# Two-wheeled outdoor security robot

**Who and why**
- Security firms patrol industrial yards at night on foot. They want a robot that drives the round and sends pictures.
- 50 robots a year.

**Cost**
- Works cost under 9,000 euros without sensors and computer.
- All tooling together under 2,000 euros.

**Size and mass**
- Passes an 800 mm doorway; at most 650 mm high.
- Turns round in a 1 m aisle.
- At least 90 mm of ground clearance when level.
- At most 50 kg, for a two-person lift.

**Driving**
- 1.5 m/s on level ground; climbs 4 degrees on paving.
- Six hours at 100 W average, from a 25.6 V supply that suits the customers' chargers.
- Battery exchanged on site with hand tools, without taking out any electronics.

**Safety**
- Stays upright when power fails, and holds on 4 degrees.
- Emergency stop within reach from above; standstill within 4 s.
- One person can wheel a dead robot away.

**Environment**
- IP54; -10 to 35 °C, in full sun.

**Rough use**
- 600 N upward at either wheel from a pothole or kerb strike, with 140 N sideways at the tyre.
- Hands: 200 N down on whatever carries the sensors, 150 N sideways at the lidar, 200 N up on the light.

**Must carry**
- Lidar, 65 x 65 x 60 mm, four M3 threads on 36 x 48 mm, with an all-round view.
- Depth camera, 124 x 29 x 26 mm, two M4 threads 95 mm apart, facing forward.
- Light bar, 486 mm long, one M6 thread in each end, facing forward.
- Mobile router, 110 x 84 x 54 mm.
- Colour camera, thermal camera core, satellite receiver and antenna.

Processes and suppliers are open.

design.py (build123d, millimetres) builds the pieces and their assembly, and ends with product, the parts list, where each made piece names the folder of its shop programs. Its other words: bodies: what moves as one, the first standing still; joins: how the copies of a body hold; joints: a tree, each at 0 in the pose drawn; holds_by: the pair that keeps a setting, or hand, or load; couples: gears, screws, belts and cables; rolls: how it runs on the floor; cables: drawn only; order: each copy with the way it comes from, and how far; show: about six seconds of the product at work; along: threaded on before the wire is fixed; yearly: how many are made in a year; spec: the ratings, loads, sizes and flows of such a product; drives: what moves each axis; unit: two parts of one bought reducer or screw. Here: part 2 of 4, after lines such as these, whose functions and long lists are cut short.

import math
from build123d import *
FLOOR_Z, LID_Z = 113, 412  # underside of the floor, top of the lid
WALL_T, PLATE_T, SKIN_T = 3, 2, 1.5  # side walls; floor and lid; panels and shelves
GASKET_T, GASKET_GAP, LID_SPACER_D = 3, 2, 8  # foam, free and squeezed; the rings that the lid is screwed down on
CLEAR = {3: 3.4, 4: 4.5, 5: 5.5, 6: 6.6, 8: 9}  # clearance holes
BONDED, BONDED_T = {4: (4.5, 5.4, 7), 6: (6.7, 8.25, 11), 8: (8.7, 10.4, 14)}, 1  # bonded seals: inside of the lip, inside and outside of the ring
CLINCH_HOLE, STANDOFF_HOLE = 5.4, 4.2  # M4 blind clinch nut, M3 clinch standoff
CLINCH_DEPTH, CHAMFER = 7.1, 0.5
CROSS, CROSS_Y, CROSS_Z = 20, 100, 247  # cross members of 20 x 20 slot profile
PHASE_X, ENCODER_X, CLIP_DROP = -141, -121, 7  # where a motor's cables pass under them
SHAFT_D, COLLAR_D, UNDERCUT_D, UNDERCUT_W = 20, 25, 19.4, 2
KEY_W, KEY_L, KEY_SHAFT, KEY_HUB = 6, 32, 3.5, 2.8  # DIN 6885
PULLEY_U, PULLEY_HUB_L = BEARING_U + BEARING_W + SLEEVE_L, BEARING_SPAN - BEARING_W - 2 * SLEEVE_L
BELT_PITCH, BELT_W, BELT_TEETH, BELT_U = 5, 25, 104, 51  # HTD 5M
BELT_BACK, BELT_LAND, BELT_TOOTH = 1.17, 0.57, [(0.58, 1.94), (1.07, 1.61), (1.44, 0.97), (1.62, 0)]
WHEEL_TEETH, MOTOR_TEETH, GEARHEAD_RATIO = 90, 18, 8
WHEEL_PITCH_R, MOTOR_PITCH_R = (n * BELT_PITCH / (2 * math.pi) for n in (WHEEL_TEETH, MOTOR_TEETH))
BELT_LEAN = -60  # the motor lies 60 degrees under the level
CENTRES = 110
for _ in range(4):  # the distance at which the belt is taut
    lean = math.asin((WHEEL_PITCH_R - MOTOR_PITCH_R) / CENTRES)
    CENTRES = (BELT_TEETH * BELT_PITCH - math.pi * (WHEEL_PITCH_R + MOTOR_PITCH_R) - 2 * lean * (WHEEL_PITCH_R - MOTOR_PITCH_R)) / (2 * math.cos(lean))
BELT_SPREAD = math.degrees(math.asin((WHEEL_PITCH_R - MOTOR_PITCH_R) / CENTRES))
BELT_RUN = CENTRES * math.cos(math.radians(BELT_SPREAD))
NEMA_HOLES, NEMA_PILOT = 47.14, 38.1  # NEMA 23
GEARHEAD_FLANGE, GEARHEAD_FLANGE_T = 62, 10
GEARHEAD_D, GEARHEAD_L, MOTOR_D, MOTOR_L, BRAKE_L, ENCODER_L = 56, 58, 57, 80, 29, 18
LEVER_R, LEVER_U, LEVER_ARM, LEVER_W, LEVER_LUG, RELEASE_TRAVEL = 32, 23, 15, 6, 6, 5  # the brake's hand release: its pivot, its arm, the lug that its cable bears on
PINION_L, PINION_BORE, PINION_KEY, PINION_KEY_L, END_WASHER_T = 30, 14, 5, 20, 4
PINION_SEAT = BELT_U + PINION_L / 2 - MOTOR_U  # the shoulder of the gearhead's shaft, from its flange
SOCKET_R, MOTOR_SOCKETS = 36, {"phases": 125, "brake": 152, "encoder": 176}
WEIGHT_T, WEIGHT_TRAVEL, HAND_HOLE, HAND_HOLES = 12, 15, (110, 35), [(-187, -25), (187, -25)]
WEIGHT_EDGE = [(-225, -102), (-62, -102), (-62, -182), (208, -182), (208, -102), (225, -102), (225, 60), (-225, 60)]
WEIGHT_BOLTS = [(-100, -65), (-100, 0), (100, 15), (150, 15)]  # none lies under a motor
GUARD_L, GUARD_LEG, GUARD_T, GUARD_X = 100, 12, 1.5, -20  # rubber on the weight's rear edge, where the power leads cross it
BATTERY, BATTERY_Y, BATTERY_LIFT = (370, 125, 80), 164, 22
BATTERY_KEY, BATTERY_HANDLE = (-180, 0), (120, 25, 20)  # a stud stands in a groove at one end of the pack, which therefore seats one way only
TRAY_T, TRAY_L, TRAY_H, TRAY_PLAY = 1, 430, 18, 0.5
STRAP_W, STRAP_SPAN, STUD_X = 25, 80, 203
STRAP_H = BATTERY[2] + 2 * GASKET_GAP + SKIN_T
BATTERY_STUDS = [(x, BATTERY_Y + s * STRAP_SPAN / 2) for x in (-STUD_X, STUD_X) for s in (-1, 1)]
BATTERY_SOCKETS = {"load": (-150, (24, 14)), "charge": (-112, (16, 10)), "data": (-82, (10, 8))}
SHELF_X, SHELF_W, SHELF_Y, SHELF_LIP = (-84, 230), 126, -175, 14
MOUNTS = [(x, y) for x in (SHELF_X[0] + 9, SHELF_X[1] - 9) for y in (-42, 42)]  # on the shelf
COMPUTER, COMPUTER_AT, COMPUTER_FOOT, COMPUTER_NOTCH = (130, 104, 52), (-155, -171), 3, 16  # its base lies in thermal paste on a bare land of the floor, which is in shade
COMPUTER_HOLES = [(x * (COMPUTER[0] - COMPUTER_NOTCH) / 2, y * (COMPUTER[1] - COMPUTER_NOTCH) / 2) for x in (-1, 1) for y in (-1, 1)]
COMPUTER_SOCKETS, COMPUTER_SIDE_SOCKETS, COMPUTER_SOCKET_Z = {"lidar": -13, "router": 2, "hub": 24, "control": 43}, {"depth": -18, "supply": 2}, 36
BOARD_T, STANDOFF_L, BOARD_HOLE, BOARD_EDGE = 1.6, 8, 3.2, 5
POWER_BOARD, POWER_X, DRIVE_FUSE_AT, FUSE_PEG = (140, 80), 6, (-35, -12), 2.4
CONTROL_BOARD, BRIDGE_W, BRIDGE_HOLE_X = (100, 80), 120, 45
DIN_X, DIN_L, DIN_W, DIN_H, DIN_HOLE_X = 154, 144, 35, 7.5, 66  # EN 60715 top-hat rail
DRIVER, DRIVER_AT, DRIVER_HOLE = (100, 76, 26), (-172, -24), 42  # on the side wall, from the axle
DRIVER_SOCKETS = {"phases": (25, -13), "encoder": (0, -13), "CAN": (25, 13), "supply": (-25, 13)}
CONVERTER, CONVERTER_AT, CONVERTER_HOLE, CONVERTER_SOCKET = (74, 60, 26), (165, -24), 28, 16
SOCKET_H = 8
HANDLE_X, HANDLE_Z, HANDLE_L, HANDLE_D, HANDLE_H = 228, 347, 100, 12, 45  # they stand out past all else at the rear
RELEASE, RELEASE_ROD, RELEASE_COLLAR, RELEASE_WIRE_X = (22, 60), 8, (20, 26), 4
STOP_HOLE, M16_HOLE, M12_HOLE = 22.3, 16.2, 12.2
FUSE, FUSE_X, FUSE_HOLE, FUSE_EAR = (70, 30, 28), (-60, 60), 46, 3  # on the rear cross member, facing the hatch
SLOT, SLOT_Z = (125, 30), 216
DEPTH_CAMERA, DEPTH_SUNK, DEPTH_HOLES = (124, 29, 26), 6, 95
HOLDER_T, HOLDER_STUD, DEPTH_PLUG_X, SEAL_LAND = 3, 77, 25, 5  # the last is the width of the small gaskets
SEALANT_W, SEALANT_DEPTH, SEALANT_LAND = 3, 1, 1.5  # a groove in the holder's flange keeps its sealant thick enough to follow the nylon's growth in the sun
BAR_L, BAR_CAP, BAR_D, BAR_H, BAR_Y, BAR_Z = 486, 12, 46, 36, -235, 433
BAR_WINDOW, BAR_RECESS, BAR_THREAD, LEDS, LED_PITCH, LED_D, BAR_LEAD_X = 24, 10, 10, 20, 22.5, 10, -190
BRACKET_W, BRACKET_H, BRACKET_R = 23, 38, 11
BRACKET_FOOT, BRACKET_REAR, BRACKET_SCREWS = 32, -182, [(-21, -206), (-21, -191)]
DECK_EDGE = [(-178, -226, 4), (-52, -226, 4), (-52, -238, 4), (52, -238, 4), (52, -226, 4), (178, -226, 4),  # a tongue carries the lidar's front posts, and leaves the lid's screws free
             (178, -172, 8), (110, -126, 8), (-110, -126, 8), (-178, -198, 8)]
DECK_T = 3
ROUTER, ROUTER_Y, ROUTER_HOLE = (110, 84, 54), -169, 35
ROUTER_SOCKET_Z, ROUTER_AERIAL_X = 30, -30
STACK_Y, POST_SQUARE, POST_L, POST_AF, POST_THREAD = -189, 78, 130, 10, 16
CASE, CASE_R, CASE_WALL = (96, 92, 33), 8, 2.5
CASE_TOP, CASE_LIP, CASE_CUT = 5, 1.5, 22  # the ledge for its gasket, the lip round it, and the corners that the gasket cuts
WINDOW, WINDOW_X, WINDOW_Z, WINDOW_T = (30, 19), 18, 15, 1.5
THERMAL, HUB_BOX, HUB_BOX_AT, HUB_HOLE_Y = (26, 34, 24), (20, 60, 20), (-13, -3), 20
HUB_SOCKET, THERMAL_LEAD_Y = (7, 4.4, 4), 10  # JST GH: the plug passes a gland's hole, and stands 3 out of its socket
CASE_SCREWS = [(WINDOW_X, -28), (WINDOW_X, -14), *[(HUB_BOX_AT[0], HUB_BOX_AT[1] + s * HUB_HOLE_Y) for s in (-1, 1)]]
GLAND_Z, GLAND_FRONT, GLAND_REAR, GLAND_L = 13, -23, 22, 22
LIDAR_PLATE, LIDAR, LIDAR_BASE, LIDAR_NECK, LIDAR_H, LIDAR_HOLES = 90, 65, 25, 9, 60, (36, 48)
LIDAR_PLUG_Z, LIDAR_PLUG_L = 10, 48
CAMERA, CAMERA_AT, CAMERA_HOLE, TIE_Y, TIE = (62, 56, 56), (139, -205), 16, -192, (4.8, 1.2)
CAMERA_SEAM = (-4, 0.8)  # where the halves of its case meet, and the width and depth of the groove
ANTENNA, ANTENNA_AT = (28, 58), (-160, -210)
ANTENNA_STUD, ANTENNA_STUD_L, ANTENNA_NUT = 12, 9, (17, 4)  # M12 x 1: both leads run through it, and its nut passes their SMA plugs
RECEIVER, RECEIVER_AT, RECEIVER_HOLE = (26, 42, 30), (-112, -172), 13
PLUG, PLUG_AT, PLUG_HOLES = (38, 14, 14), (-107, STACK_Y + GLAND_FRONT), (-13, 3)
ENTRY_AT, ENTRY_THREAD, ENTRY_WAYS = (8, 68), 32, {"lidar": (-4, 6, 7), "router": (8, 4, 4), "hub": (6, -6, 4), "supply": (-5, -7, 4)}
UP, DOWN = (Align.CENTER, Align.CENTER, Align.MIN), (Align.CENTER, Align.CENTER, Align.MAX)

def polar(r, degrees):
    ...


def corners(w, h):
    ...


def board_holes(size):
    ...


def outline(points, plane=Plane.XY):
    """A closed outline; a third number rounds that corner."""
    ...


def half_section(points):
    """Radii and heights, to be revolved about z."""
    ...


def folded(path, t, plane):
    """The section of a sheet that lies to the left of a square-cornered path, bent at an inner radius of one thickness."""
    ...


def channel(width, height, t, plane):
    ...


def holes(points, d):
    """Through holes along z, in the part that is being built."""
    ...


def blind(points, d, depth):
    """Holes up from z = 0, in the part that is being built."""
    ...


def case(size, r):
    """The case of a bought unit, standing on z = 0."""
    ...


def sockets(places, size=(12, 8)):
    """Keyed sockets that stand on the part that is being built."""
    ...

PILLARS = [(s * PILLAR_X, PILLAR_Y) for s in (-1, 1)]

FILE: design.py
def toothed(teeth):
    """The outline of an HTD 5M pulley, with a groove on x."""
    r = teeth * BELT_PITCH / (2 * math.pi) - BELT_LAND
    mouth = math.sqrt(r * r - 1.68 ** 2)
    groove = [(mouth, -1.68), (r - 0.8, -1.55), (r - 2.16, 0), (r - 0.8, 1.55), (mouth, 1.68), polar(r, 180 / teeth), Vector(mouth, -1.68).rotate(Axis.Z, 360 / teeth)]
    edges = []
    for k in range(teeth):
        a, b, c, d, e, f, g = [Vector(p).rotate(Axis.Z, k * 360 / teeth) for p in groove]
        edges += [Edge.make_line(a, b), Edge.make_three_point_arc(b, c, d), Edge.make_line(d, e), Edge.make_three_point_arc(e, f, g)]
    return Face(Wire(edges))


def make_wheel_pulley():
    face, middle = BELT_W + 3, BELT_U - PULLEY_U
    with BuildPart() as pulley:
        extrude(Pos(0, 0, middle - face / 2) * toothed(WHEEL_TEETH), amount=face, dir=(0, 0, 1))
        blind([(0, 0, middle + 2.5), (0, 0, middle - 2.5 - face)], 130, face)
        Cylinder(20, PULLEY_HUB_L, align=UP)
        holes([polar(42, 60 * k) for k in range(6)], 32)
        holes([(0, 0)], SHAFT_D + 0.03)
        Box(SHAFT_D / 2 + KEY_HUB, KEY_W, 200, align=(Align.MIN, Align.CENTER, Align.CENTER), mode=Mode.SUBTRACT)
    return pulley.part


def make_motor_pulley():
    with BuildPart() as pulley:
        extrude(Pos(0, 0, -PINION_L / 2) * toothed(MOTOR_TEETH), amount=PINION_L, dir=(0, 0, 1))
        with Locations(*[(0, 0, s * (PINION_L / 2 - 0.75)) for s in (-1, 1)]):
            Cylinder(17, 1.5)
        holes([(0, 0)], PINION_BORE + 0.02)
        Box(PINION_BORE / 2 + 2.3, PINION_KEY, 200, align=(Align.MIN, Align.CENTER, Align.CENTER), mode=Mode.SUBTRACT)
    return pulley.part


def belt_point(s, h):
    """The point s along the belt, clockwise from the top of the wheel pulley, and h outside its pitch line."""
    a, r1, r2 = math.radians(BELT_SPREAD), WHEEL_PITCH_R, MOTOR_PITCH_R
    if s < BELT_RUN:
        return (r1 + h) * math.sin(a) + s * math.cos(a), (r1 + h) * math.cos(a) - s * math.sin(a)
    s -= BELT_RUN
    if s < r2 * (math.pi - 2 * a):
        t = math.pi / 2 - a - s / r2
        return CENTRES + (r2 + h) * math.cos(t), (r2 + h) * math.sin(t)
    s -= r2 * (math.pi - 2 * a)
    if s < BELT_RUN:
        return CENTRES + (r2 + h) * math.sin(a) - s * math.cos(a), -(r2 + h) * math.cos(a) - s * math.sin(a)
    t = a - math.pi / 2 - (s - BELT_RUN) / r1
    return (r1 + h) * math.cos(t), (r1 + h) * math.sin(t)


def make_belt():
    half = [(u, -BELT_LAND - depth) for u, depth in BELT_TOOTH]
    inside = [belt_point((k + 0.5) * BELT_PITCH + u, h) for k in range(BELT_TEETH) for u, h in [(-u, h) for u, h in half[::-1]] + half]
    a, b = belt_point(0, BELT_BACK), belt_point(BELT_RUN, BELT_BACK)
    with BuildPart() as belt:
        with BuildLine() as back:
            Line(a, b)
            ThreePointArc(b, (CENTRES + MOTOR_PITCH_R + BELT_BACK, 0), (b[0], -b[1]))
            Line((b[0], -b[1]), (a[0], -a[1]))
            ThreePointArc((a[0], -a[1]), (-WHEEL_PITCH_R - BELT_BACK, 0), a)
        extrude(Face(back.wire(), [Wire.make_polygon(inside)]), amount=BELT_W, dir=(0, 0, 1))
    return belt.part


# The gearmotor's flange lies on z = 0, its shaft points to -z, and its sockets look up once it is fitted.
def motor_socket(name, inner):
    with Locations(Rot(0, 0, 90 - BELT_LEAN) * Pos(inner, 0, MOTOR_SOCKETS[name])):
        Box(SOCKET_R - inner, 12, 10, align=(Align.MIN, Align.CENTER, Align.CENTER))


def make_gearhead():
    with BuildPart() as head:
        add(case((GEARHEAD_FLANGE, GEARHEAD_FLANGE, GEARHEAD_FLANGE_T), 6))
        Cylinder(GEARHEAD_D / 2, GEARHEAD_L, align=UP)
        Cylinder(NEMA_PILOT / 2, 2, align=DOWN)
        revolve(half_section([(0, -2), (8.55, -2), (8.55, 21), (23, 21), (23, GEARHEAD_L - 5), (8, GEARHEAD_L - 5), (8, GEARHEAD_L), (0, GEARHEAD_L)]), Axis.Z, mode=Mode.SUBTRACT)
        holes(corners(NEMA_HOLES, NEMA_HOLES), CLEAR[5])
    return head.part


def make_gearhead_output():
    """The shaft with the planet carrier."""
    tip, r = PINION_SEAT - PINION_L + 0.5, PINION_BORE / 2
    with BuildPart() as shaft:
        revolve(half_section([(2.5, tip), (r - CHAMFER, tip), (r, tip + CHAMFER), (r, PINION_SEAT), (8.5, PINION_SEAT), (8.5, 21.1), (22, 21.1), (22, 48), (7, 48), (7, 32), (0, 32), (0, tip + 13), (2.5, tip + 13)]), Axis.Z)
        with BuildSketch(Plane.YZ.offset(r - 3)):
            with Locations((0, PINION_SEAT - PINION_L / 2)):
                SlotOverall(PINION_KEY_L, PINION_KEY, rotation=90)
        extrude(amount=PINION_KEY, mode=Mode.SUBTRACT)
    return shaft.part


MOTOR_END = GEARHEAD_L + MOTOR_L


def make_motor_stator():
    a, b, r = GEARHEAD_L, MOTOR_END, MOTOR_D / 2
    with BuildPart() as stator:
        revolve(half_section([(4.05, a), (r, a), (r, b), (4.05, b), (4.05, b - 9), (15, b - 9), (15, a + 9), (4.05, a + 9)]), Axis.Z)
        motor_socket("phases", r - 3)
    return stator.part


def make_motor_rotor():
    """The sun gear, the magnets, the brake disc and the code disc, on one shaft."""
    a, b = GEARHEAD_L, MOTOR_END
    discs = [(6, 34, 50), (14.5, a + 9.1, b - 9.1), (20, b + 4, b + 8), (13, b + BRAKE_L + 6, b + BRAKE_L + 8)]
    with BuildPart() as rotor:
        revolve(half_section([(0, 34), *[p for r, lo, hi in discs for p in ((4, lo), (r, lo), (r, hi), (4, hi))][1:-1], (0, discs[-1][2])]), Axis.Z)
    return rotor.part


LEVER = Rot(0, 0, 180 - BELT_LEAN) * Pos(LEVER_R, 0, MOTOR_END + LEVER_U)  # x runs out along the lever, toward the middle of the floor
CABLE_LUG = (LEVER_ARM, 0, -LEVER_U)
LEVER_TURN = round(math.degrees(math.asin(RELEASE_TRAVEL / LEVER_ARM)), 1)


def make_motor_brake():
    a, r = MOTOR_END, MOTOR_D / 2 - 0.5
    with BuildPart() as brake:
        revolve(half_section([(21, a), (r, a), (r, a + BRAKE_L), (5, a + BRAKE_L), (5, a + 8.2), (21, a + 8.2)]), Axis.Z)
        motor_socket("brake", r - 3)
        with Locations(LEVER):
            with Locations(*[(-2, s * (LEVER_W / 2 + 1.6), 0) for s in (-1, 1)]):
                Box(12, 3, 10)  # the lever's fork
            Cylinder(1.5, LEVER_W + 4, rotation=(90, 0, 0))
            with Locations((LEVER_ARM + 5, 0, -LEVER_U)):
                Box(LEVER_ARM + 11, 10, LEVER_LUG, align=(Align.MAX, Align.CENTER, Align.MIN))
            with Locations(CABLE_LUG):
                Cylinder(1, LEVER_LUG, align=UP, mode=Mode.SUBTRACT)
    return brake.part


def make_brake_lever():
    """Pulled toward the motor, it lifts the brake's armature; the brake's springs bring it back."""
    with BuildPart() as lever:
        Cylinder(3.5, LEVER_W, rotation=(90, 0, 0))
        Box(LEVER_ARM + 4, LEVER_W, 3, align=(Align.MIN, Align.CENTER, Align.CENTER))
        Cylinder(1.55, LEVER_W, rotation=(90, 0, 0), mode=Mode.SUBTRACT)
    return lever.part


def make_motor_encoder():
    a = MOTOR_END + BRAKE_L
    with BuildPart() as encoder:
        revolve(half_section([(15, a), (22, a), (22, a + ENCODER_L - 2), (20, a + ENCODER_L), (0, a + ENCODER_L), (0, a + 9), (15, a + 9)]), Axis.Z)
        motor_socket("encoder", 19)
    return encoder.part


# ================================================================ pendulum weight, battery and shelves
def make_pendulum_weight():
    """It brings the body's mass centre under the axle; the slots trim the body level. x and y as on the robot."""
    with BuildPart() as weight:
        with BuildSketch():
            add(outline([(*p, 6) for p in WEIGHT_EDGE]))
            with Locations(*WEIGHT_BOLTS):
                SlotCenterToCenter(2 * WEIGHT_TRAVEL, 10, rotation=90, mode=Mode.SUBTRACT)
            with Locations(*HAND_HOLES):
                SlotOverall(*HAND_HOLE, rotation=90, mode=Mode.SUBTRACT)
        extrude(amount=WEIGHT_T)
    return weight.part


def make_edge_guard():  # origin on the edge that it covers
    end = GUARD_T - GUARD_LEG
    with BuildPart() as guard:
        extrude(outline([(0, 0), (0, end), (GUARD_T, end), (GUARD_T, GUARD_T, GUARD_T), (end, GUARD_T), (end, 0)], Plane.YZ), amount=GUARD_L / 2, both=True)
    return guard.part


def make_battery_tray():
    with BuildPart() as tray:
        extrude(channel(BATTERY[1] + 2 * (TRAY_T + TRAY_PLAY), TRAY_H, TRAY_T, Plane.YZ), amount=TRAY_L / 2, both=True)
        holes([BATTERY_KEY, *[(x, y - BATTERY_Y) for x, y in BATTERY_STUDS]], CLEAR[5])
    return tray.part


def make_battery_strap():
    x, end = BATTERY[0] / 2 + TRAY_PLAY, TRAY_L / 2
    with BuildPart() as strap:
        extrude(folded([(-end, 0), (-x, 0), (-x, STRAP_H - SKIN_T), (x, STRAP_H - SKIN_T), (x, 0), (end, 0)], SKIN_T, Plane.XZ), amount=STRAP_W / 2, both=True)
        holes([(-STUD_X, 0), (STUD_X, 0)], CLEAR[6])
    return strap.part


def make_battery_pad():
    with BuildPart() as pad:
        with BuildSketch():
            RectangleRounded(BATTERY[0] - 20, STRAP_W, 2)
        extrude(amount=GASKET_T)
    return pad.part


def make_battery():
    with BuildPart() as battery:
        add(case(BATTERY, 6))
        chamfer(battery.edges().group_by(Axis.Z)[-1], 2)
        for x, size in BATTERY_SOCKETS.values():
            sockets([(x, 0, BATTERY[2])], size)
        with Locations((0, 0, BATTERY[2])):
            add(carrying_strap())
        with Locations(BATTERY_KEY):
            Box(12, 10, BATTERY_LIFT, align=UP, mode=Mode.SUBTRACT)
    return battery.part


def carrying_strap():
    half, high, t = BATTERY_HANDLE[0] / 2, BATTERY_HANDLE[2], 1.5
    side = [(half, 0), (half, t), (half - 8, t), (half - 20, high, 10)], [(half - 20 - t / 2, high - t, 10 - t), (half - 8 - t, 0)]
    across = lambda points: [(-p[0], *p[1:]) for p in points[::-1]]
    with BuildPart() as handle:
        extrude(outline([*side[0], *across(side[0]), *across(side[1]), *side[1]], Plane.XZ), amount=BATTERY_HANDLE[1] / 2, both=True)
    return handle.part


POWER_HOLES = [(POWER_X + x, y) for x, y in board_holes(POWER_BOARD)]
DIN_HOLES = [(DIN_X + s * DIN_HOLE_X, 0) for s in (-1, 1)]
BRIDGE_HOLES = corners(2 * BRIDGE_HOLE_X, 2 * CROSS_Y)


def make_electronics_shelf():
    with BuildPart() as shelf:
        extrude(channel(SHELF_W, SHELF_LIP, SKIN_T, Plane.YZ.offset(SHELF_X[0])), amount=SHELF_X[1] - SHELF_X[0])
        holes(MOUNTS, CLEAR[4])
        holes(POWER_HOLES, STANDOFF_HOLE)
        holes(DIN_HOLES, 4)
    return shelf.part


def make_controller_shelf():
    """It sets the inertial sensor on the axle's line."""
    with BuildPart() as shelf:
        extrude(channel(BRIDGE_W, 10, SKIN_T, Plane.XZ), amount=CROSS_Y + CROSS / 2, both=True)
        holes(BRIDGE_HOLES, CLEAR[4])
        holes(board_holes(CONTROL_BOARD), STANDOFF_HOLE)
    return shelf.part


def bare_board(size):
    with BuildPart() as board:
        Box(*size, BOARD_T, align=UP)
        holes(board_holes(size), BOARD_HOLE)
    return board.part


def make_power_board():
    with BuildPart() as board:
        add(bare_board(POWER_BOARD))
        holes([DRIVE_FUSE_AT], FUSE_PEG)  # locates the holder of the drives' fuse
    return board.part


def make_controller_board():
    return bare_board(CONTROL_BOARD)


def make_computer():
    with BuildPart() as computer:
        add(case(COMPUTER, 5))
        with Locations((0, 0, COMPUTER[2])):
            with GridLocations(9, 0, 11, 1):
                Box(5, COMPUTER[1], 16, mode=Mode.SUBTRACT)  # cooling fins
        with Locations(*[(x, y, COMPUTER_FOOT) for x, y in COMPUTER_HOLES]):
            Box(COMPUTER_NOTCH, COMPUTER_NOTCH, COMPUTER[2], align=UP, mode=Mode.SUBTRACT)  # its nuts are reached from above
        sockets([Location((x, COMPUTER[1] / 2, COMPUTER_SOCKET_Z), (-90, 0, 0)) for x in COMPUTER_SOCKETS.values()], (10, 8))
        sockets([Location((COMPUTER[0] / 2, y, COMPUTER_SOCKET_Z), (0, 90, 0)) for y in COMPUTER_SIDE_SOCKETS.values()], (10, 8))
        holes(COMPUTER_HOLES, CLEAR[4])
    return computer.part


def make_motor_driver():
    with BuildPart() as driver:
        add(case(DRIVER, 4))
        sockets([(*p, DRIVER[2]) for p in DRIVER_SOCKETS.values()], (18, 9))
        blind([(s * DRIVER_HOLE, 0) for s in (-1, 1)], 4, 9)
    return driver.part


def make_converter():
    with BuildPart() as converter:
        add(case(CONVERTER, 4))
        with Locations((0, 0, CONVERTER[2])):
            with GridLocations(0, 36, 1, 2), GridLocations(0, 8, 1, 2):
                Box(CONVERTER[0], 4, 10, mode=Mode.SUBTRACT)
        sockets([(s * CONVERTER_SOCKET, 0, CONVERTER[2]) for s in (-1, 1)])
        blind([(s * CONVERTER_HOLE, 0) for s in (-1, 1)], 4, 9)
    return converter.part


def make_din_rail():
    w = DIN_W / 2
    with BuildPart() as rail:
        extrude(outline([(-w, DIN_H), (-w, DIN_H - 1), (-13.5, DIN_H - 1), (-13.5, 0, 1.6), (13.5, 0, 1.6), (13.5, DIN_H - 1), (w, DIN_H - 1), (w, DIN_H), (12.5, DIN_H), (12.5, 1, 0.6), (-12.5, 1, 0.6), (-12.5, DIN_H)], Plane.YZ), amount=DIN_L / 2, both=True)
        holes([(s * DIN_HOLE_X, 0) for s in (-1, 1)], CLEAR[4])
    return rail.part


def rail_unit(size):
    """A case that lies on the top-hat rail at z = 0 and snaps under its edges."""
    w, d, h = size[1] / 2, DIN_W / 2 + 0.05, size[2]
    half = [(d, 0), (d, -1.05), (d - 0.65, -1.05), (d + 0.4, -4), (d + 1.6, -4), (d + 1.6, 9), (d + 3, 9), (d + 3, -4), (w, -4), (w, h - 16), (22, h - 16), (22, h)]
    with BuildPart() as unit:
        extrude(outline(half + [(-y, z) for y, z in half[::-1]], Plane.YZ), amount=size[0] / 2, both=True)
        sockets([(0, s * (w - 10), h - 16) for s in (-1, 1)], (size[0] - 4, 9))
    return unit.part


# ================================================================ units in the rear panel; its outer face is z = 0, z points inward
def switch_spindle(play=0):
    top = SKIN_T - 12
    with BuildPart() as spindle:
        revolve(half_section([(0, top), (4 + play, top), (4 + play, 4 - play), (7 + play, 4 - play), (7 + play, 8 + play), (0, 8 + play)]), Axis.Z)
    return spindle.part


def make_main_switch():
    with BuildPart() as switch:
        with Locations((0, 0, SKIN_T)):
            add(case((46, 46, 36), 8))
            Cylinder(11, 12, align=DOWN)
        with Locations(Location((0, 0, 16), (0, 90, 0))):
            Cylinder(6, 60)  # shrouded terminals
        add(switch_spindle(0.05), mode=Mode.SUBTRACT)
    return switch.part


def make_switch_knob():
    with BuildPart() as knob:
        with Locations((0, 0, SKIN_T - 12)):
            Cylinder(10, 5, align=DOWN)
            with Locations((0, 0, -5)):
                Box(8, 20, 14, align=DOWN)
        fillet(knob.edges().group_by(Axis.Z)[0], 2)
        add(switch_spindle())
    return knob.part


def make_charge_socket():
    with BuildPart() as socket:
        revolve(half_section([(0, 16), (8, 16), (8, 0), (11, 0), (11, -3), (9.5, -3), (9.5, -14, 2), (0, -14)]), Axis.Z)  # under its cap
    return socket.part


def make_vent():
    with BuildPart() as vent:
        revolve(half_section([(2.5, 8), (6, 8), (6, 0), (8.5, 0), (8.5, -7, 2), (0, -7), (0, -4), (2.5, -4)]), Axis.Z)
    return vent.part


def make_fuse_holder():
    with BuildPart() as fuse:
        add(case(FUSE, 5))
        add(case((2 * FUSE_HOLE + 12, 14, FUSE_EAR), 3))
        with Locations(Location((0, 0, FUSE[2] / 2), (0, 90, 0))):
            Cylinder(6, FUSE[0] + 8)
        holes([(s * FUSE_HOLE, 0) for s in (-1, 1)], CLEAR[4])
    return fuse.part


def make_handle():
    """It stands on z = 0, with its feet along y."""
    r, high, bend = HANDLE_D / 2, HANDLE_H - HANDLE_D / 2, 1.2 * HANDLE_D
    with BuildPart() as handle:
        with BuildLine(Plane.YZ):
            FilletPolyline((-HANDLE_L / 2, 0), (-HANDLE_L / 2, high), (HANDLE_L / 2, high), (HANDLE_L / 2, 0), radius=bend)
        with BuildSketch():
            with Locations((0, -HANDLE_L / 2)):
                Circle(r)
        sweep()
        blind([(0, s * HANDLE_L / 2) for s in (-1, 1)], 6, 13)
    return handle.part


RELEASE_NOSE = SKIN_T - 9
RELEASE_TIP = RELEASE_NOSE - 12


def release_rod(play=0):
    """The rod with its collar; with play, the room that it slides in."""
    r, collar, pulled = RELEASE_ROD / 2 + play, 7 + play, RELEASE_COLLAR[0] - RELEASE_TRAVEL * bool(play)
    with BuildPart() as rod:
        revolve(half_section([(0, RELEASE_TIP), (r, RELEASE_TIP), (r, pulled), (collar, pulled), (collar, RELEASE_COLLAR[1]), (0, RELEASE_COLLAR[1])]), Axis.Z)
    return rod.part


def make_release_rod():
    return release_rod()


def make_release_body():
    """It pulls both brakes' cables, and locks in either place."""
    with BuildPart() as body:
        revolve(half_section([(0, RELEASE_NOSE), (8, RELEASE_NOSE), (8, SKIN_T), (RELEASE[0] / 2, SKIN_T), (RELEASE[0] / 2, RELEASE[1], 2), (0, RELEASE[1])]), Axis.Z)
        add(release_rod(0.05), mode=Mode.SUBTRACT)
        blind([(s * RELEASE_WIRE_X, 0, RELEASE_COLLAR[1]) for s in (-1, 1)], 2, RELEASE[1])
    return body.part


def make_release_knob():
    with BuildPart() as knob:
        with Locations((0, 0, RELEASE_TIP - 2)):
            Box(50, 14, 10, align=DOWN)
        fillet(knob.edges(), 3)
        with Locations((0, 0, RELEASE_NOSE - 1)):
            Cylinder(6, 16, align=DOWN)
        blind([(0, 0, RELEASE_TIP - 1)], RELEASE_ROD, 12)
    return knob.part


# ================================================================ front camera; z points inward
HOLDER_DEPTH = DEPTH_SUNK + DEPTH_CAMERA[2] - SKIN_T
HOLDER_BACK = HOLDER_DEPTH + GASKET_GAP + HOLDER_T


def make_camera_holder():
    with BuildPart() as holder:
        with BuildSketch():
            SlotOverall(2 * HOLDER_STUD + 20, SLOT[1] + 12)
        extrude(amount=HOLDER_T)
        with BuildSketch():
            SlotOverall(SLOT[0] + 2 * HOLDER_T, SLOT[1] + 2 * HOLDER_T)
        extrude(amount=HOLDER_BACK)
        with BuildSketch():
            SlotOverall(*SLOT)
        extrude(amount=HOLDER_DEPTH, mode=Mode.SUBTRACT)
        with BuildSketch(Plane.XY.offset(HOLDER_DEPTH)):
            SlotOverall(*SLOT)
            SlotOverall(*[size - 2 * (SEAL_LAND + 1) for size in SLOT], mode=Mode.SUBTRACT)
        extrude(amount=GASKET_GAP, mode=Mode.SUBTRACT)
        with BuildSketch():
            SlotOverall(*[size + 2 * (SEALANT_LAND + SEALANT_W) for size in SLOT])
            SlotOverall(*[size + 2 * SEALANT_LAND for size in SLOT], mode=Mode.SUBTRACT)
        extrude(amount=SEALANT_DEPTH, mode=Mode.SUBTRACT)
        holes([(s * x, 0) for s in (-1, 1) for x in (HOLDER_STUD, DEPTH_HOLES / 2)], CLEAR[4])
        holes([(DEPTH_PLUG_X, 0)], 14)
    return holder.part


def make_camera_gasket():  # behind the camera, round its screws and its plug
    with BuildPart() as gasket:
        with BuildSketch():
            SlotOverall(*DEPTH_CAMERA[:2])
            SlotOverall(*[size - 2 * SEAL_LAND for size in DEPTH_CAMERA[:2]], mode=Mode.SUBTRACT)
        extrude(amount=GASKET_T)
    return gasket.part


def make_depth_camera():
    with BuildPart() as camera:
        with BuildSketch():
            SlotOverall(*DEPTH_CAMERA[:2])
        extrude(amount=DEPTH_CAMERA[2])
        fillet(camera.edges().group_by(Axis.Z)[0], 1)
        with BuildSketch():
            SlotOverall(DEPTH_CAMERA[0] - 7, DEPTH_CAMERA[1] - 7)
        extrude(amount=1.5, mode=Mode.SUBTRACT)
        blind([(s * DEPTH_HOLES / 2, 0, DEPTH_CAMERA[2] - 7) for s in (-1, 1)], 4, 7)
    return camera.part


def make_depth_glass():
    with BuildPart() as glass:
        with BuildSketch():
            SlotOverall(DEPTH_CAMERA[0] - 7, DEPTH_CAMERA[1] - 7)
        extrude(amount=1.5)
        blind([(x, 0) for x in (-47.5, -11, 14, 47.5)], 11, 0.8)  # two imagers, the projector and the colour camera
    return glass.part


# ================================================================ light bar; origin on its pivot, it shines toward -y
BAR_BODY = BAR_L - 2 * BAR_CAP
BAR_ENDS = [Plane((s * BAR_BODY / 2, 0, 0), x_dir=(0, 1, 0), z_dir=(s, 0, 0)).location for s in (-1, 1)]


def make_light_housing():
    """A finned extrusion between two end caps."""
    d, h, w = BAR_D / 2, BAR_H / 2, BAR_WINDOW / 2
    half = [(BAR_RECESS - d, w), (1 - d, w), (1 - d, w - 1), (-d, w - 1), (-d, h - 0.5, 2), (14 - d, h - 0.5), (15 - d, h - 1.7), (6, h - 1.7), (7, h - 0.5), (d - 4, h - 2.5), (d - 4, h - 4.5), (9, h - 4.5), (9, 9), (d, 9), (d, 7), (9, 7), (9, 4), (d, 4)]
    with BuildPart() as cap:
        extrude(outline([(-d - 0.5, -h, 3), (d, -h, 14), (d, h, 14), (-d - 0.5, h, 3)]), amount=BAR_CAP)
        chamfer(cap.edges().group_by(Axis.Z)[-1], 1.5)
        blind([(0, 0, BAR_CAP - BAR_THREAD)], 6, BAR_THREAD)
    with BuildPart() as housing:
        extrude(outline(half + [(p[0], -p[1], *p[2:]) for p in half[::-1]], Plane.YZ), amount=BAR_BODY / 2, both=True)
        with Locations(*BAR_ENDS):
            add(cap.part)
    return housing.part


def led_places(y):
    return [Location(((k - (LEDS - 1) / 2) * LED_PITCH, y, 0), (90, 0, 0)) for k in range(LEDS)]


def make_light_reflector():
    back = BAR_RECESS - BAR_D / 2 - 1
    with BuildPart() as reflector:
        with Locations((0, back, 0)):
            Box(BAR_BODY, BAR_RECESS - 2, BAR_WINDOW, align=(Align.CENTER, Align.MAX, Align.CENTER))
        with Locations(*led_places(back)):
            Cylinder(LED_D / 2, BAR_RECESS, align=UP, mode=Mode.SUBTRACT)
        with Locations(*led_places(back - 5)):
            Cone(LED_D / 2, LED_PITCH / 2 - 1.5, BAR_RECESS - 7, align=UP, mode=Mode.SUBTRACT)
    return reflector.part


def make_light_leds():
    """The strip, with a sealed lens on each LED."""
    back = BAR_RECESS - BAR_D / 2
    with BuildPart() as lens:
        revolve(half_section([(0, 0), (LED_D / 2, 0), (LED_D / 2, BAR_RECESS - 2, 3), (0, BAR_RECESS - 2)]), Axis.Z)
    with BuildPart() as strip:
        with Locations((0, back, 0)):
            Box(BAR_BODY, 1, BAR_WINDOW, align=(Align.CENTER, Align.MAX, Align.CENTER))
        with Locations(*led_places(back - 1)):
            add(lens.part)
    return strip.part


def make_left_bracket():
    """For the bar's end at +x. Origin on the lid, under the pivot, in the face that meets the bar."""
    w, rear, high, bend = BRACKET_W / 2, BRACKET_REAR - BAR_Y, BAR_Z - LID_Z, 2 * PLATE_T + 2
    with BuildPart() as bracket:
        extrude(folded([(-bend, 0), (PLATE_T, 0), (PLATE_T, bend)], PLATE_T, Plane.XZ), amount=w, both=True)
        extrude(outline([(-BRACKET_FOOT, -w, 3), (-bend, -w), (-bend, rear, 3), (-BRACKET_FOOT, rear, 3)]), amount=PLATE_T)
        extrude(outline([(-w, bend), (w, bend), (w, BRACKET_H, BRACKET_R), (-w, BRACKET_H, BRACKET_R)], Plane.YZ), amount=PLATE_T)
        holes([(x, y - BAR_Y) for x, y in BRACKET_SCREWS], CLEAR[4])
        with Locations(Location((0, 0, high), (0, 90, 0))):
            Cylinder(CLEAR[6] / 2, 4 * PLATE_T, mode=Mode.SUBTRACT)
    return bracket.part


def make_right_bracket():
    with BuildPart() as bracket:
        add(mirror(make_left_bracket(), Plane.YZ, mode=Mode.PRIVATE))
    return bracket.part


# ================================================================ sensor deck
POSTS = corners(POST_SQUARE, POST_SQUARE)
DECK_M3 = [(x, STACK_Y + y) for x, y in CASE_SCREWS] + [(RECEIVER_AT[0], RECEIVER_AT[1] + s * RECEIVER_HOLE) for s in (-1, 1)] + [(PLUG_AT[0] + x, PLUG_AT[1]) for x in PLUG_HOLES]
DECK_M4 = [(CAMERA_AT[0] + s * CAMERA_HOLE, CAMERA_AT[1]) for s in (-1, 1)]
GLANDS = [Location((-CASE[0] / 2, GLAND_FRONT, GLAND_Z), (0, -90, 0)), Location((-CASE[0] / 2, GLAND_REAR, GLAND_Z), (0, -90, 0)),
          Location((CASE[0] / 2, GLAND_REAR, GLAND_Z), (0, 90, 0)), Location((HUB_BOX_AT[0], CASE[1] / 2, GLAND_Z), (-90, 0, 0))]

def make_sensor_deck():
    """x and y as on the robot."""
    with BuildPart() as deck:
        with BuildSketch():
            add(outline(DECK_EDGE))
            with Locations(*[(CAMERA_AT[0] + s * (CAMERA[0] / 2 + 0.75), TIE_Y) for s in (-1, 1)]):
                SlotOverall(9, 2.5, rotation=90, mode=Mode.SUBTRACT)
        extrude(amount=DECK_T)
        holes(PILLARS, CLEAR[8])
        holes(DECK_M3, CLEAR[3])
        holes(DECK_M4, CLEAR[4])
        holes([(x, STACK_Y + y) for x, y in POSTS], CLEAR[6])
        holes([ANTENNA_AT], M12_HOLE)
    return deck.part


def case_mouth(inset):
    """An outline that far inside the housing's walls, which passes inside the four posts."""
    w, h, cut = CASE[0] / 2 - inset, CASE[1] / 2 - inset, CASE_CUT - inset * (2 - math.sqrt(2))
    half = [(w, cut - h), (w, h - cut), (w - cut, h), (cut - w, h)]
    return outline([(s * x, s * y, 3) for s in (1, -1) for x, y in half])


def make_sensor_housing():
    with BuildPart() as housing:
        add(case(CASE, CASE_R))
        with Locations((0, 0, CASE_WALL)):
            add(case((CASE[0] - 2 * CASE_WALL, CASE[1] - 2 * CASE_WALL, CASE[2] - CASE_WALL - CASE_TOP), CASE_R - CASE_WALL), mode=Mode.SUBTRACT)
        with Locations(*POSTS):
            add(case((13.5, 12, CASE[2]), 4))  # bosses
        for inset, depth in ((CASE_LIP, GASKET_GAP), (CASE_LIP + SEAL_LAND, CASE_TOP)):
            extrude(Pos(0, 0, CASE[2]) * case_mouth(inset), amount=depth, dir=(0, 0, -1), mode=Mode.SUBTRACT)
        holes(POSTS, CLEAR[6])
        holes(CASE_SCREWS, CLEAR[3])
        with Locations(*GLANDS):
            Cylinder(M12_HOLE / 2 + 0.1, 2 * CASE_WALL, mode=Mode.SUBTRACT)
        for ledge, depth in ((-0.2, WINDOW_T), (2, CASE_WALL)):
            with BuildSketch(Plane.XZ.offset(CASE[1] / 2)):
                with Locations((WINDOW_X, WINDOW_Z)):
                    RectangleRounded(WINDOW[0] - 2 * ledge, WINDOW[1] - 2 * ledge, 3.2 - ledge / 2)
            extrude(amount=-depth, mode=Mode.SUBTRACT)
    return housing.part


def make_housing_gasket():
    with BuildPart() as gasket:
        with BuildSketch():
            add(case_mouth(CASE_LIP + 0.3))
            add(case_mouth(CASE_LIP + SEAL_LAND), mode=Mode.SUBTRACT)
        extrude(amount=GASKET_T)
    return gasket.part


def make_sensor_window():
    with BuildPart() as window:
        with BuildSketch():
            RectangleRounded(*WINDOW, 3)
        extrude(amount=WINDOW_T)
    return window.part


def make_thermal_camera():
    with BuildPart() as camera:
        add(case(THERMAL, 2))
        with Locations(Location((0, -THERMAL[1] / 2, WINDOW_Z - CASE_WALL), (90, 0, 0))):
            Cylinder(7, 4, align=UP)
        blind([(0, s * 7) for s in (-1, 1)], 3, 7)
    return camera.part


def make_sensor_hub():
    (w, d, _), y0, z = HUB_BOX, HUB_BOX_AT[1], GLAND_Z - CASE_WALL
    with BuildPart() as hub:
        add(case(HUB_BOX, 2))
        blind([(0, s * HUB_HOLE_Y) for s in (-1, 1)], 3, 7)
        with Locations(*[Plane((s * w / 2, y - y0, z), x_dir=(0, 1, 0), z_dir=(s, 0, 0)) for s, y in ((-1, GLAND_FRONT), (-1, GLAND_REAR), (1, GLAND_REAR), (1, THERMAL_LEAD_Y))],
                       Location((0, d / 2, z), (-90, 0, 0))):
            Box(*HUB_SOCKET, align=DOWN, mode=Mode.SUBTRACT)
    return hub.part


def make_housing_plate():
    with BuildPart() as plate:
        add(case((*CASE[:2], PLATE_T), CASE_R))
        holes(POSTS, CLEAR[6])
    return plate.part


def make_lidar_plate():
    with BuildPart() as plate:
        add(case((LIDAR_PLATE, LIDAR_PLATE, PLATE_T), 3))
        holes(POSTS, CLEAR[6])
        holes(corners(*LIDAR_HOLES), CLEAR[3])
    return plate.part


def make_lidar_body():
    """It hangs from its base, which lies on z = 0."""
    with BuildPart() as body:
        Box(LIDAR, LIDAR, LIDAR_BASE, align=DOWN)
        chamfer(body.edges().filter_by(Axis.Z), 4)
        chamfer(body.edges().group_by(Axis.Z)[0], 2)
        with Locations((0, 0, -LIDAR_BASE / 2 + 1)), GridLocations(LIDAR, 6, 2, 8):
            Box(5, 3, LIDAR_BASE - 8, mode=Mode.SUBTRACT)  # cooling ribs
        with Locations((0, 0, -LIDAR_BASE)):
            Cone(23, 27, LIDAR_NECK, align=DOWN)
        blind([(x, y, -6) for x, y in corners(*LIDAR_HOLES)], 3, 6)
        with Locations(Location((0, LIDAR / 2, -LIDAR_PLUG_Z), (-90, 0, 0))):
            Cylinder(6, 8, align=UP)  # M12 A-coded socket
    return body.part


def make_lidar_dome():
    top = -LIDAR_BASE - LIDAR_NECK
    with BuildPart() as dome:
        revolve(half_section([(0, top), (22, top), (22, -LIDAR_H, 21), (0, -LIDAR_H)]), Axis.Z)
    return dome.part


def make_lidar_plug():
    with BuildPart() as plug:
        revolve(half_section([(6, 1), (7.5, 1), (7.5, 13), (6.5, 13), (6.5, 30), (4.2, LIDAR_PLUG_L), (0, LIDAR_PLUG_L), (0, 8), (6, 8)]), Axis.Z)
    return plug.part


CAMERA_LENS = (-11, 38)


def make_camera():
    w, d, h = CAMERA
    with BuildPart() as camera:
        extrude(outline([(-w / 2, 0), (w / 2, 0), (w / 2, h, 6), (-w / 2, h, 6)], Plane.XZ), amount=d / 2, both=True)
        chamfer(camera.edges().group_by(Axis.Y)[0] + camera.edges().group_by(Axis.Y)[-1], 2)
        with BuildSketch(Plane.XZ.offset(-CAMERA_SEAM[0])):
            add(outline([(-w, 0), (w, 0), (w, 2 * h), (-w, 2 * h)]))
            add(outline([(CAMERA_SEAM[1] - w / 2, 0), (w / 2 - CAMERA_SEAM[1], 0), (w / 2 - CAMERA_SEAM[1], h - CAMERA_SEAM[1], 5), (CAMERA_SEAM[1] - w / 2, h - CAMERA_SEAM[1], 5)]), mode=Mode.SUBTRACT)
        extrude(amount=CAMERA_SEAM[1], mode=Mode.SUBTRACT)
        with Locations(Location((CAMERA_LENS[0], -d / 2, CAMERA_LENS[1]), (90, 0, 0))):
            add(case((30, 30, 6), 6))
            with Locations((0, 0, 4)):
                Cylinder(10, 2, align=UP, mode=Mode.SUBTRACT)
        blind([(s * CAMERA_HOLE, 0) for s in (-1, 1)], 4, 8)
    return camera.part


def make_camera_lens():
    with BuildPart() as lens:
        Cylinder(10, 1, align=UP)
    return lens.part


def make_cable_tie():
    w, h, t = CAMERA[0] / 2, CAMERA[2], TIE[1]
    with BuildPart() as tie:
        extrude(outline([(-w - t, -DECK_T - t, t), (w + t, -DECK_T - t, t), (w + t, h + t, 6 + t), (-w - t, h + t, 6 + t)], Plane.XZ), amount=TIE[0] / 2, both=True)
        extrude(outline([(-w, -DECK_T), (w, -DECK_T), (w, h, 6), (-w, h, 6)], Plane.XZ), amount=TIE[0], both=True, mode=Mode.SUBTRACT)
        with Locations((-w + 11, 0, h)):
            Box(7, 7.5, 5.5, align=UP)
    return tie.part


def make_antenna():
    r, h = ANTENNA[0] / 2, ANTENNA[1]
    with BuildPart() as antenna:
        revolve(half_section([(0, -ANTENNA_STUD_L), (ANTENNA_STUD / 2, -ANTENNA_STUD_L), (ANTENNA_STUD / 2, 0), (r, 0), (r, h, 3), (0, h)]), Axis.Z)
    return antenna.part


def make_receiver():
    with BuildPart() as receiver:
        add(case(RECEIVER, 3))
        blind([(0, s * RECEIVER_HOLE) for s in (-1, 1)], 3, 7)
    return receiver.part


def make_receiver_socket():
    with BuildPart() as socket:
        add(case((18, 30, 10), 2))
    return socket.part


def make_deck_plug():
    l, w, h = PLUG
    with BuildPart() as plug:
        extrude(outline([(-w / 2, 0), (w / 2, 0), (w / 2, h - 3), (w / 2 - 3, h), (3 - w / 2, h), (-w / 2, h - 3)], Plane.YZ), amount=l / 2, both=True)
        with Locations((0, 0, h)):
            Box(0.8, w, 2, mode=Mode.SUBTRACT)  # where its halves part
        blind([(x, 0) for x in PLUG_HOLES], 3, 7)
    return plug.part


def make_router():
    with BuildPart() as router:
        add(case(ROUTER, 4))
        sockets([Location((0, ROUTER[1] / 2, ROUTER_SOCKET_Z), (-90, 0, 0))], (16, 14))
        with Locations(Location((ROUTER_AERIAL_X, ROUTER[1] / 2, ROUTER_SOCKET_Z), (-90, 0, 0))):
            Cylinder(3.2, SOCKET_H, align=UP)  # SMA
        blind([(s * ROUTER_HOLE, 0) for s in (-1, 1)], 4, 8)
    return router.part


def make_cable_entry():
    """A flat gland with a sealed way for each cable; its flange bears on the lid at z = 0."""
    r = ENTRY_THREAD / 2
    with BuildPart() as gland:
        revolve(half_section([(0, 3), (r + 4, 3, 1.5), (r + 4, 0), (r, 0), (r, -10), (0, -10)]), Axis.Z)
        for x, y, d in ENTRY_WAYS.values():
            holes([(x, y)], d + 0.2)
    return gland.part


def make_gland():
    with BuildPart() as gland:
        revolve(half_section([(2.5, -8), (6, -8), (6, 5.5), (8.4, 5.5), (8.4, 17), (6, GLAND_L), (2.5, GLAND_L)]), Axis.Z)
        add(hex_nut(12, 15, 3.5))
    return gland.part


INTERNAL_CIRCLIP_T = 1.75  # ring thickness
INTERNAL_CIRCLIP_LUG = 6.4  # height of the lugs, across the ring
INTERNAL_CIRCLIP_B = 4.4  # ring's width opposite the gap
INTERNAL_CIRCLIP_HOLE = 2.5  # plier holes
INTERNAL_CIRCLIP_GROOVE = 49.5  # groove diameter
INTERNAL_CIRCLIP_GAP = 7.3  # gap between the lugs, fitted


def make_internal_circlip_ring():
    outer = INTERNAL_CIRCLIP_GROOVE / 2  # it presses on the groove's floor
    reach, across = outer - INTERNAL_CIRCLIP_LUG + INTERNAL_CIRCLIP_HOLE, INTERNAL_CIRCLIP_GAP / 2 + INTERNAL_CIRCLIP_HOLE  # a plier hole from the middle of the ring, and of the gap
    turn = math.asin(across / reach)
    with BuildPart() as ring:
        with BuildSketch() as flat:
            Circle(outer + INTERNAL_CIRCLIP_B)
            with Locations((0, -0.2 * INTERNAL_CIRCLIP_B)):
                Circle(outer - 0.8 * INTERNAL_CIRCLIP_B, mode=Mode.SUBTRACT)  # off centre: the ring thins towards its lugs
            with Locations(Location((0, 0, 0), (0, 0, math.degrees(turn)))):
                with Locations((-INTERNAL_CIRCLIP_GAP / 4, -outer)):
                    Rectangle(2 * INTERNAL_CIRCLIP_HOLE + INTERNAL_CIRCLIP_GAP / 2, 2 * INTERNAL_CIRCLIP_LUG)
            mirror(about=Plane.YZ)
            Circle(outer, mode=Mode.INTERSECT)
            Rectangle(INTERNAL_CIRCLIP_GAP, 2 * outer, align=(Align.CENTER, Align.MAX), mode=Mode.SUBTRACT)
            fillet(flat.vertices(), 0.2 * INTERNAL_CIRCLIP_B)
            with Locations(*[(side * across, -reach * math.cos(turn)) for side in (-1, 1)]):
                Circle(INTERNAL_CIRCLIP_HOLE / 2, mode=Mode.SUBTRACT)  # for the pliers
        extrude(amount=INTERNAL_CIRCLIP_T)
    return ring.part


RUBBER_BUFFER_D = 15  # diameter
RUBBER_BUFFER_H = 15  # height over the plates, without studs
RUBBER_BUFFER_THREAD = 4  # thread, major diameter
RUBBER_BUFFER_PLATE = 1.5  # thickness of the plates
RUBBER_BUFFER_LOW_STUD = []  # stud below the lower plate, none in kind C
RUBBER_BUFFER_LOW_NUT = [4]  # depth of the tapped hole in the lower plate, none in kinds A and B
RUBBER_BUFFER_TOP_STUD = []  # stud above the upper plate, none in kinds B and C
RUBBER_BUFFER_TOP_NUT = [4]  # depth of the tapped hole in the upper plate, none in kind A


def rubber_buffer_helper(studs, nuts):
    low = (Align.CENTER, Align.CENTER, Align.MIN)
    with BuildPart() as plate:
        Cylinder(RUBBER_BUFFER_D / 2 - 0.3, RUBBER_BUFFER_PLATE, align=low)
        for length in studs:
            with Locations((0, 0, -length)):
                Cylinder(RUBBER_BUFFER_THREAD / 2, length + 0.1, align=low)
            chamfer(plate.faces().sort_by(Axis.Z)[0].edges(), 0.12 * RUBBER_BUFFER_THREAD)
        for depth in nuts:  # a closed bush, riveted in the plate and buried in the rubber
            Cylinder(0.78 * RUBBER_BUFFER_THREAD, depth + 1, align=low)
            Cylinder(RUBBER_BUFFER_THREAD / 2, depth, align=low, mode=Mode.SUBTRACT)
    return plate.part


def make_rubber_buffer_lower_plate():
    return rubber_buffer_helper(RUBBER_BUFFER_LOW_STUD, RUBBER_BUFFER_LOW_NUT)


def make_rubber_buffer_rubber_body():
    with BuildPart() as rubber:
        with Locations((0, 0, RUBBER_BUFFER_H / 2)):
            Cylinder(RUBBER_BUFFER_D / 2, RUBBER_BUFFER_H - 2 * RUBBER_BUFFER_PLATE)
        for depth in RUBBER_BUFFER_LOW_NUT:
            Cylinder(0.78 * RUBBER_BUFFER_THREAD + 0.02, 2 * depth + 2.04, mode=Mode.SUBTRACT)
        for depth in RUBBER_BUFFER_TOP_NUT:
            with Locations((0, 0, RUBBER_BUFFER_H)):
                Cylinder(0.78 * RUBBER_BUFFER_THREAD + 0.02, 2 * depth + 2.04, mode=Mode.SUBTRACT)
    return rubber.part


def make_rubber_buffer_upper_plate():
    with BuildPart() as plate:
        with Locations(Location((0, 0, RUBBER_BUFFER_H), (180, 0, 0))):
            add(rubber_buffer_helper(RUBBER_BUFFER_TOP_STUD, RUBBER_BUFFER_TOP_NUT))
    return plate.part


EMERGENCY_STOP_D = 22  # threaded body in the hole
EMERGENCY_STOP_COLLAR = 29.5  # collar diameter
EMERGENCY_STOP_COLLAR_H = 11  # collar height
EMERGENCY_STOP_HEAD = 40  # mushroom head diameter
EMERGENCY_STOP_HEAD_H = 19  # head height
EMERGENCY_STOP_RISE = 39  # head's top above the panel, without a key
EMERGENCY_STOP_TRAVEL = 5  # travel to the latch
EMERGENCY_STOP_KEY_D = 0  # lock barrel in the head, 0 for twist release
EMERGENCY_STOP_PANEL = 2  # panel thickness that it is drawn for
EMERGENCY_STOP_MAX_PANEL = 5  # thickest panel
EMERGENCY_STOP_NUT = 29  # fixing ring diameter
EMERGENCY_STOP_NUT_H = 6  # fixing ring height
EMERGENCY_STOP_DEEP = 47  # depth behind the panel's front, without solder tabs
EMERGENCY_STOP_BLOCK_W = 10  # width of one contact block
EMERGENCY_STOP_BLOCK_L = 38  # length of the contact blocks
EMERGENCY_STOP_BLOCKS = 2  # contact blocks side by side
EMERGENCY_STOP_SCREW = 5.5  # head of a terminal screw, turned from behind (0: solder tabs)
EMERGENCY_STOP_TERM_W = 0  # solder tab's width (0: screw terminals)
EMERGENCY_STOP_TERM_T = 0  # solder tab's thickness
EMERGENCY_STOP_TERM_L = 0  # solder tab's length


def make_emergency_stop_body():
    with BuildPart() as body:
        Cylinder(EMERGENCY_STOP_COLLAR / 2, EMERGENCY_STOP_COLLAR_H, align=(Align.CENTER, Align.CENTER, Align.MIN))
        fillet(body.edges().group_by(Axis.Z)[-1], 1.2)
        Cylinder(EMERGENCY_STOP_D / 2, EMERGENCY_STOP_MAX_PANEL + EMERGENCY_STOP_NUT_H + 2, rotation=(180, 0, 0), align=(Align.CENTER, Align.CENTER, Align.MIN))
        with Locations((0, 0, EMERGENCY_STOP_COLLAR_H)):
            Cylinder(0.41 * EMERGENCY_STOP_D + 0.15, 2 * EMERGENCY_STOP_TRAVEL + 2, mode=Mode.SUBTRACT)  # the head's stem slides here
    return body.part


def make_emergency_stop_head():
    with BuildPart() as head:
        with Locations((0, 0, EMERGENCY_STOP_RISE - EMERGENCY_STOP_HEAD_H / 2)):
            Cylinder(EMERGENCY_STOP_HEAD / 2, EMERGENCY_STOP_HEAD_H)
        fillet(head.edges().group_by(Axis.Z)[-1], 0.5 * EMERGENCY_STOP_HEAD_H)
        fillet(head.edges().group_by(Axis.Z)[0], 1.5)
        with Locations((0, 0, EMERGENCY_STOP_COLLAR_H - 0.8)):
            Cylinder(0.41 * EMERGENCY_STOP_D, EMERGENCY_STOP_RISE - EMERGENCY_STOP_COLLAR_H - 2, align=(Align.CENTER, Align.CENTER, Align.MIN))
        if EMERGENCY_STOP_KEY_D:
            with Locations((0, 0, EMERGENCY_STOP_RISE - 1)):
                Cylinder(EMERGENCY_STOP_KEY_D / 2, 5, align=(Align.CENTER, Align.CENTER, Align.MIN))
            with Locations((0, 0, EMERGENCY_STOP_RISE + 4)):
                Box(2, 0.55 * EMERGENCY_STOP_KEY_D, 6, mode=Mode.SUBTRACT)  # keyway
        else:
            with BuildSketch(Plane.XY.offset(EMERGENCY_STOP_RISE)):  # arrows that show the way to turn
                for a in (0, 120, 240):
                    SlotArc(CenterArc((0, 0), 0.19 * EMERGENCY_STOP_HEAD, a, 60), 0.035 * EMERGENCY_STOP_HEAD)
                    with Locations(Location((0.19 * EMERGENCY_STOP_HEAD * math.cos(math.radians(a)), 0.19 * EMERGENCY_STOP_HEAD * math.sin(math.radians(a)), 0), (0, 0, a + 30))):
                        RegularPolygon(0.07 * EMERGENCY_STOP_HEAD, 3)
            extrude(amount=-0.7, mode=Mode.SUBTRACT)
    return head.part


def make_emergency_stop_nut():
    with BuildPart() as nut:
        with Locations((0, 0, -EMERGENCY_STOP_PANEL - EMERGENCY_STOP_NUT_H / 2)):
            Cylinder(EMERGENCY_STOP_NUT / 2, EMERGENCY_STOP_NUT_H)
            with PolarLocations(EMERGENCY_STOP_NUT / 2, 12):
                Cylinder(0.05 * EMERGENCY_STOP_NUT, EMERGENCY_STOP_NUT_H, mode=Mode.SUBTRACT)
            Cylinder(EMERGENCY_STOP_D / 2, EMERGENCY_STOP_NUT_H, mode=Mode.SUBTRACT)
    return nut.part


def make_emergency_stop_contacts():
    top = -EMERGENCY_STOP_MAX_PANEL - EMERGENCY_STOP_NUT_H - 2
    with BuildPart() as contacts:
        with Locations((0, 0, top - 3)):
            Box(EMERGENCY_STOP_COLLAR, EMERGENCY_STOP_COLLAR, 6)  # coupling on the body's end
        fillet(contacts.edges().filter_by(Axis.Z), 2)
        with Locations((0, 0, (top - 6 - EMERGENCY_STOP_DEEP) / 2)):
            with GridLocations(EMERGENCY_STOP_BLOCK_W, 0, EMERGENCY_STOP_BLOCKS, 1):
                Box(EMERGENCY_STOP_BLOCK_W - 0.3, EMERGENCY_STOP_BLOCK_L, EMERGENCY_STOP_DEEP + top - 6)
        if EMERGENCY_STOP_SCREW:
            with GridLocations(EMERGENCY_STOP_BLOCK_W, EMERGENCY_STOP_BLOCK_L, EMERGENCY_STOP_BLOCKS, 2):
                with Locations((0, 0, 8 - EMERGENCY_STOP_DEEP)):
                    Box(4.5, 12, 4.5, mode=Mode.SUBTRACT)  # the wire goes in at the block's end
            with GridLocations(EMERGENCY_STOP_BLOCK_W, EMERGENCY_STOP_BLOCK_L - 10, EMERGENCY_STOP_BLOCKS, 2):
                with Locations((0, 0, -EMERGENCY_STOP_DEEP)):
                    Cylinder(EMERGENCY_STOP_SCREW / 2 + 0.5, 6, mode=Mode.SUBTRACT)
                with Locations((0, 0, 2.2 - EMERGENCY_STOP_DEEP)):
                    Cylinder(EMERGENCY_STOP_SCREW / 2, 2.4)  # terminal screw, sunk
                with Locations((0, 0, 1 - EMERGENCY_STOP_DEEP)):
                    Box(EMERGENCY_STOP_SCREW, 1, 1.6, mode=Mode.SUBTRACT)
        else:
            with Locations((0, 0, -EMERGENCY_STOP_DEEP - EMERGENCY_STOP_TERM_L / 2)):
                with GridLocations(EMERGENCY_STOP_BLOCK_W, EMERGENCY_STOP_BLOCK_L - 1.6 * EMERGENCY_STOP_TERM_W, EMERGENCY_STOP_BLOCKS, 2):
                    Box(EMERGENCY_STOP_TERM_W, EMERGENCY_STOP_TERM_T, EMERGENCY_STOP_TERM_L)
    return contacts.part


# ================================================================ fasteners
def hexagon(af, plane=Plane.XY):
    with BuildSketch(plane) as sketch:
        RegularPolygon(af / 2, 6, major_radius=False)
    return sketch.sketch


def screw(kind, d, length):
    """ISO 7380 button, ISO 4762 cap or ISO 10642 countersunk head; the shank points to -z."""
    tip = [(0, -length), (d / 2 - 0.1 * d, -length), (d / 2, 0.1 * d - length)]
    if kind == "ISO7380":
        r, top, key = {3: 5.7, 4: 7.6, 5: 9.5, 6: 10.5, 8: 14}[d] / 2, 0.55 * d, {3: 2, 4: 2.5, 5: 3, 6: 4, 8: 5}[d]
        head = [(d / 2, 0), (r, 0), (r, 0.15 * top), (0.88 * r, 0.45 * top), (0.68 * r, 0.76 * top), (0.45 * r, top), (0, top)]
    elif kind == "ISO4762":
        r, top, key = {3: 5.5, 4: 7, 5: 8.5, 6: 10, 8: 13}[d] / 2, d, {3: 2.5, 4: 3, 5: 4, 6: 5, 8: 6}[d]
        head = [(d / 2, 0), (r, 0), (r, 0.9 * top), (r - 0.1 * d, top), (0, top)]
    else:
        r, top, key = 1.12 * d, 0, {4: 2.5, 8: 5}[d]
        head = [(d / 2, d / 2 - r), (r, 0), (0, 0)]
    with BuildPart() as part:
        revolve(half_section(tip + head), Axis.Z)
        extrude(hexagon(key, Plane.XY.offset(top)), amount=-0.35 * d, mode=Mode.SUBTRACT)
    return part.part


def hex_nut(d, af, high):
    with BuildPart() as nut:
        extrude(hexagon(af), amount=high)
        holes([(0, 0)], d)
    return nut.part


def nyloc(d):
    af, body, high = {4: (7, 3.2, 5), 5: (8, 4.7, 6.2), 6: (10, 5.2, 7), 8: (13, 6.8, 9.2)}[d]
    with BuildPart() as nut:
        extrude(hexagon(af), amount=body)
        Cylinder(0.45 * af, high, align=UP)
        holes([(0, 0)], d)
    return nut.part


def ring(bore, outside, high, align=UP):
    with BuildPart() as part:
        Cylinder(outside / 2, high, align=align)
        holes([(0, 0)], bore)
    return part.part


def make_clinch_nut():
    """Blind, so that no water follows the screw's thread."""
    with BuildPart() as nut:
        revolve(half_section([(2, -0.9), (CLINCH_HOLE / 2, -0.9), (CLINCH_HOLE / 2, 0), (3.95, 0), (3.95, 2), (2.7, 2), (2.7, 10.3), (0, 10.3), (0, CLINCH_DEPTH), (2, CLINCH_DEPTH)]), Axis.Z)
    return nut.part


def seal_ring(d):
    return ring(*BONDED[d][1:], BONDED_T)


def seal_lip(d):
    """As it is free: it stands 0.15 proud of the steel ring on both sides."""
    r, w = BONDED[d][0] / 2, BONDED[d][1] / 2 - 0.01
    half = [(r, 0.3), (r + (w - r) / 4, -0.15), ((r + w) / 2, -0.15), (w, 0)]
    with BuildPart() as lip:
        revolve(half_section(half + [(x, BONDED_T - z) for x, z in half[::-1]]), Axis.Z)
    return lip.part


def stud(d, length):
    with BuildPart() as part:
        Cylinder(d / 2, length, align=UP)
        chamfer(part.edges().group_by(Axis.Z)[-1], 0.12 * d)
    return part.part


def make_lidar_post():
    """Hexagon standoff with an M6 thread in each end."""
    with BuildPart() as post:
        extrude(hexagon(POST_AF), amount=POST_L)
        blind([(0, 0, 0), (0, 0, POST_L - POST_THREAD)], 6, POST_THREAD)
    return post.part


SLOT_LIP = 1.8


def make_slot_nut():
    with BuildPart() as nut:
        extrude(outline([(-2.9, 1), (-2.9, 0), (-5, 0), (-5, -1.6), (-3.2, -3.4), (3.2, -3.4), (5, -1.6), (5, 0), (2.9, 0), (2.9, 1)], Plane.YZ), amount=5, both=True)
        holes([(0, 0)], 4)
    return nut.part


def clip_jaws():
    with BuildPart() as jaws:
        Box(10, 12, 12, align=DOWN)
        with Locations(Location((0, 0, -CLIP_DROP), (90, 0, 0))):
            Cylinder(3.5, 12, mode=Mode.SUBTRACT)
        with Locations((0, 0, -CLIP_DROP)):
            Box(3.5, 12, 6, align=DOWN, mode=Mode.SUBTRACT)
    return jaws.part


def make_cable_clip():  # it sits in a slot of a cross member, whose face is z = 0
    with BuildPart() as clip:
        add(clip_jaws())
        extrude(outline([(2.9, 0), (2.9, SLOT_LIP), (5, SLOT_LIP), (5, 3.2), (-5, 3.2), (-5, SLOT_LIP), (-2.9, SLOT_LIP), (-2.9, 0)], Plane.YZ), amount=5, both=True)
    return clip.part


def make_lid_clip():  # it sticks under the lid, z = 0
    with BuildPart() as clip:
        add(clip_jaws())
        Box(20, 20, 1.5, align=DOWN)
    return clip.part
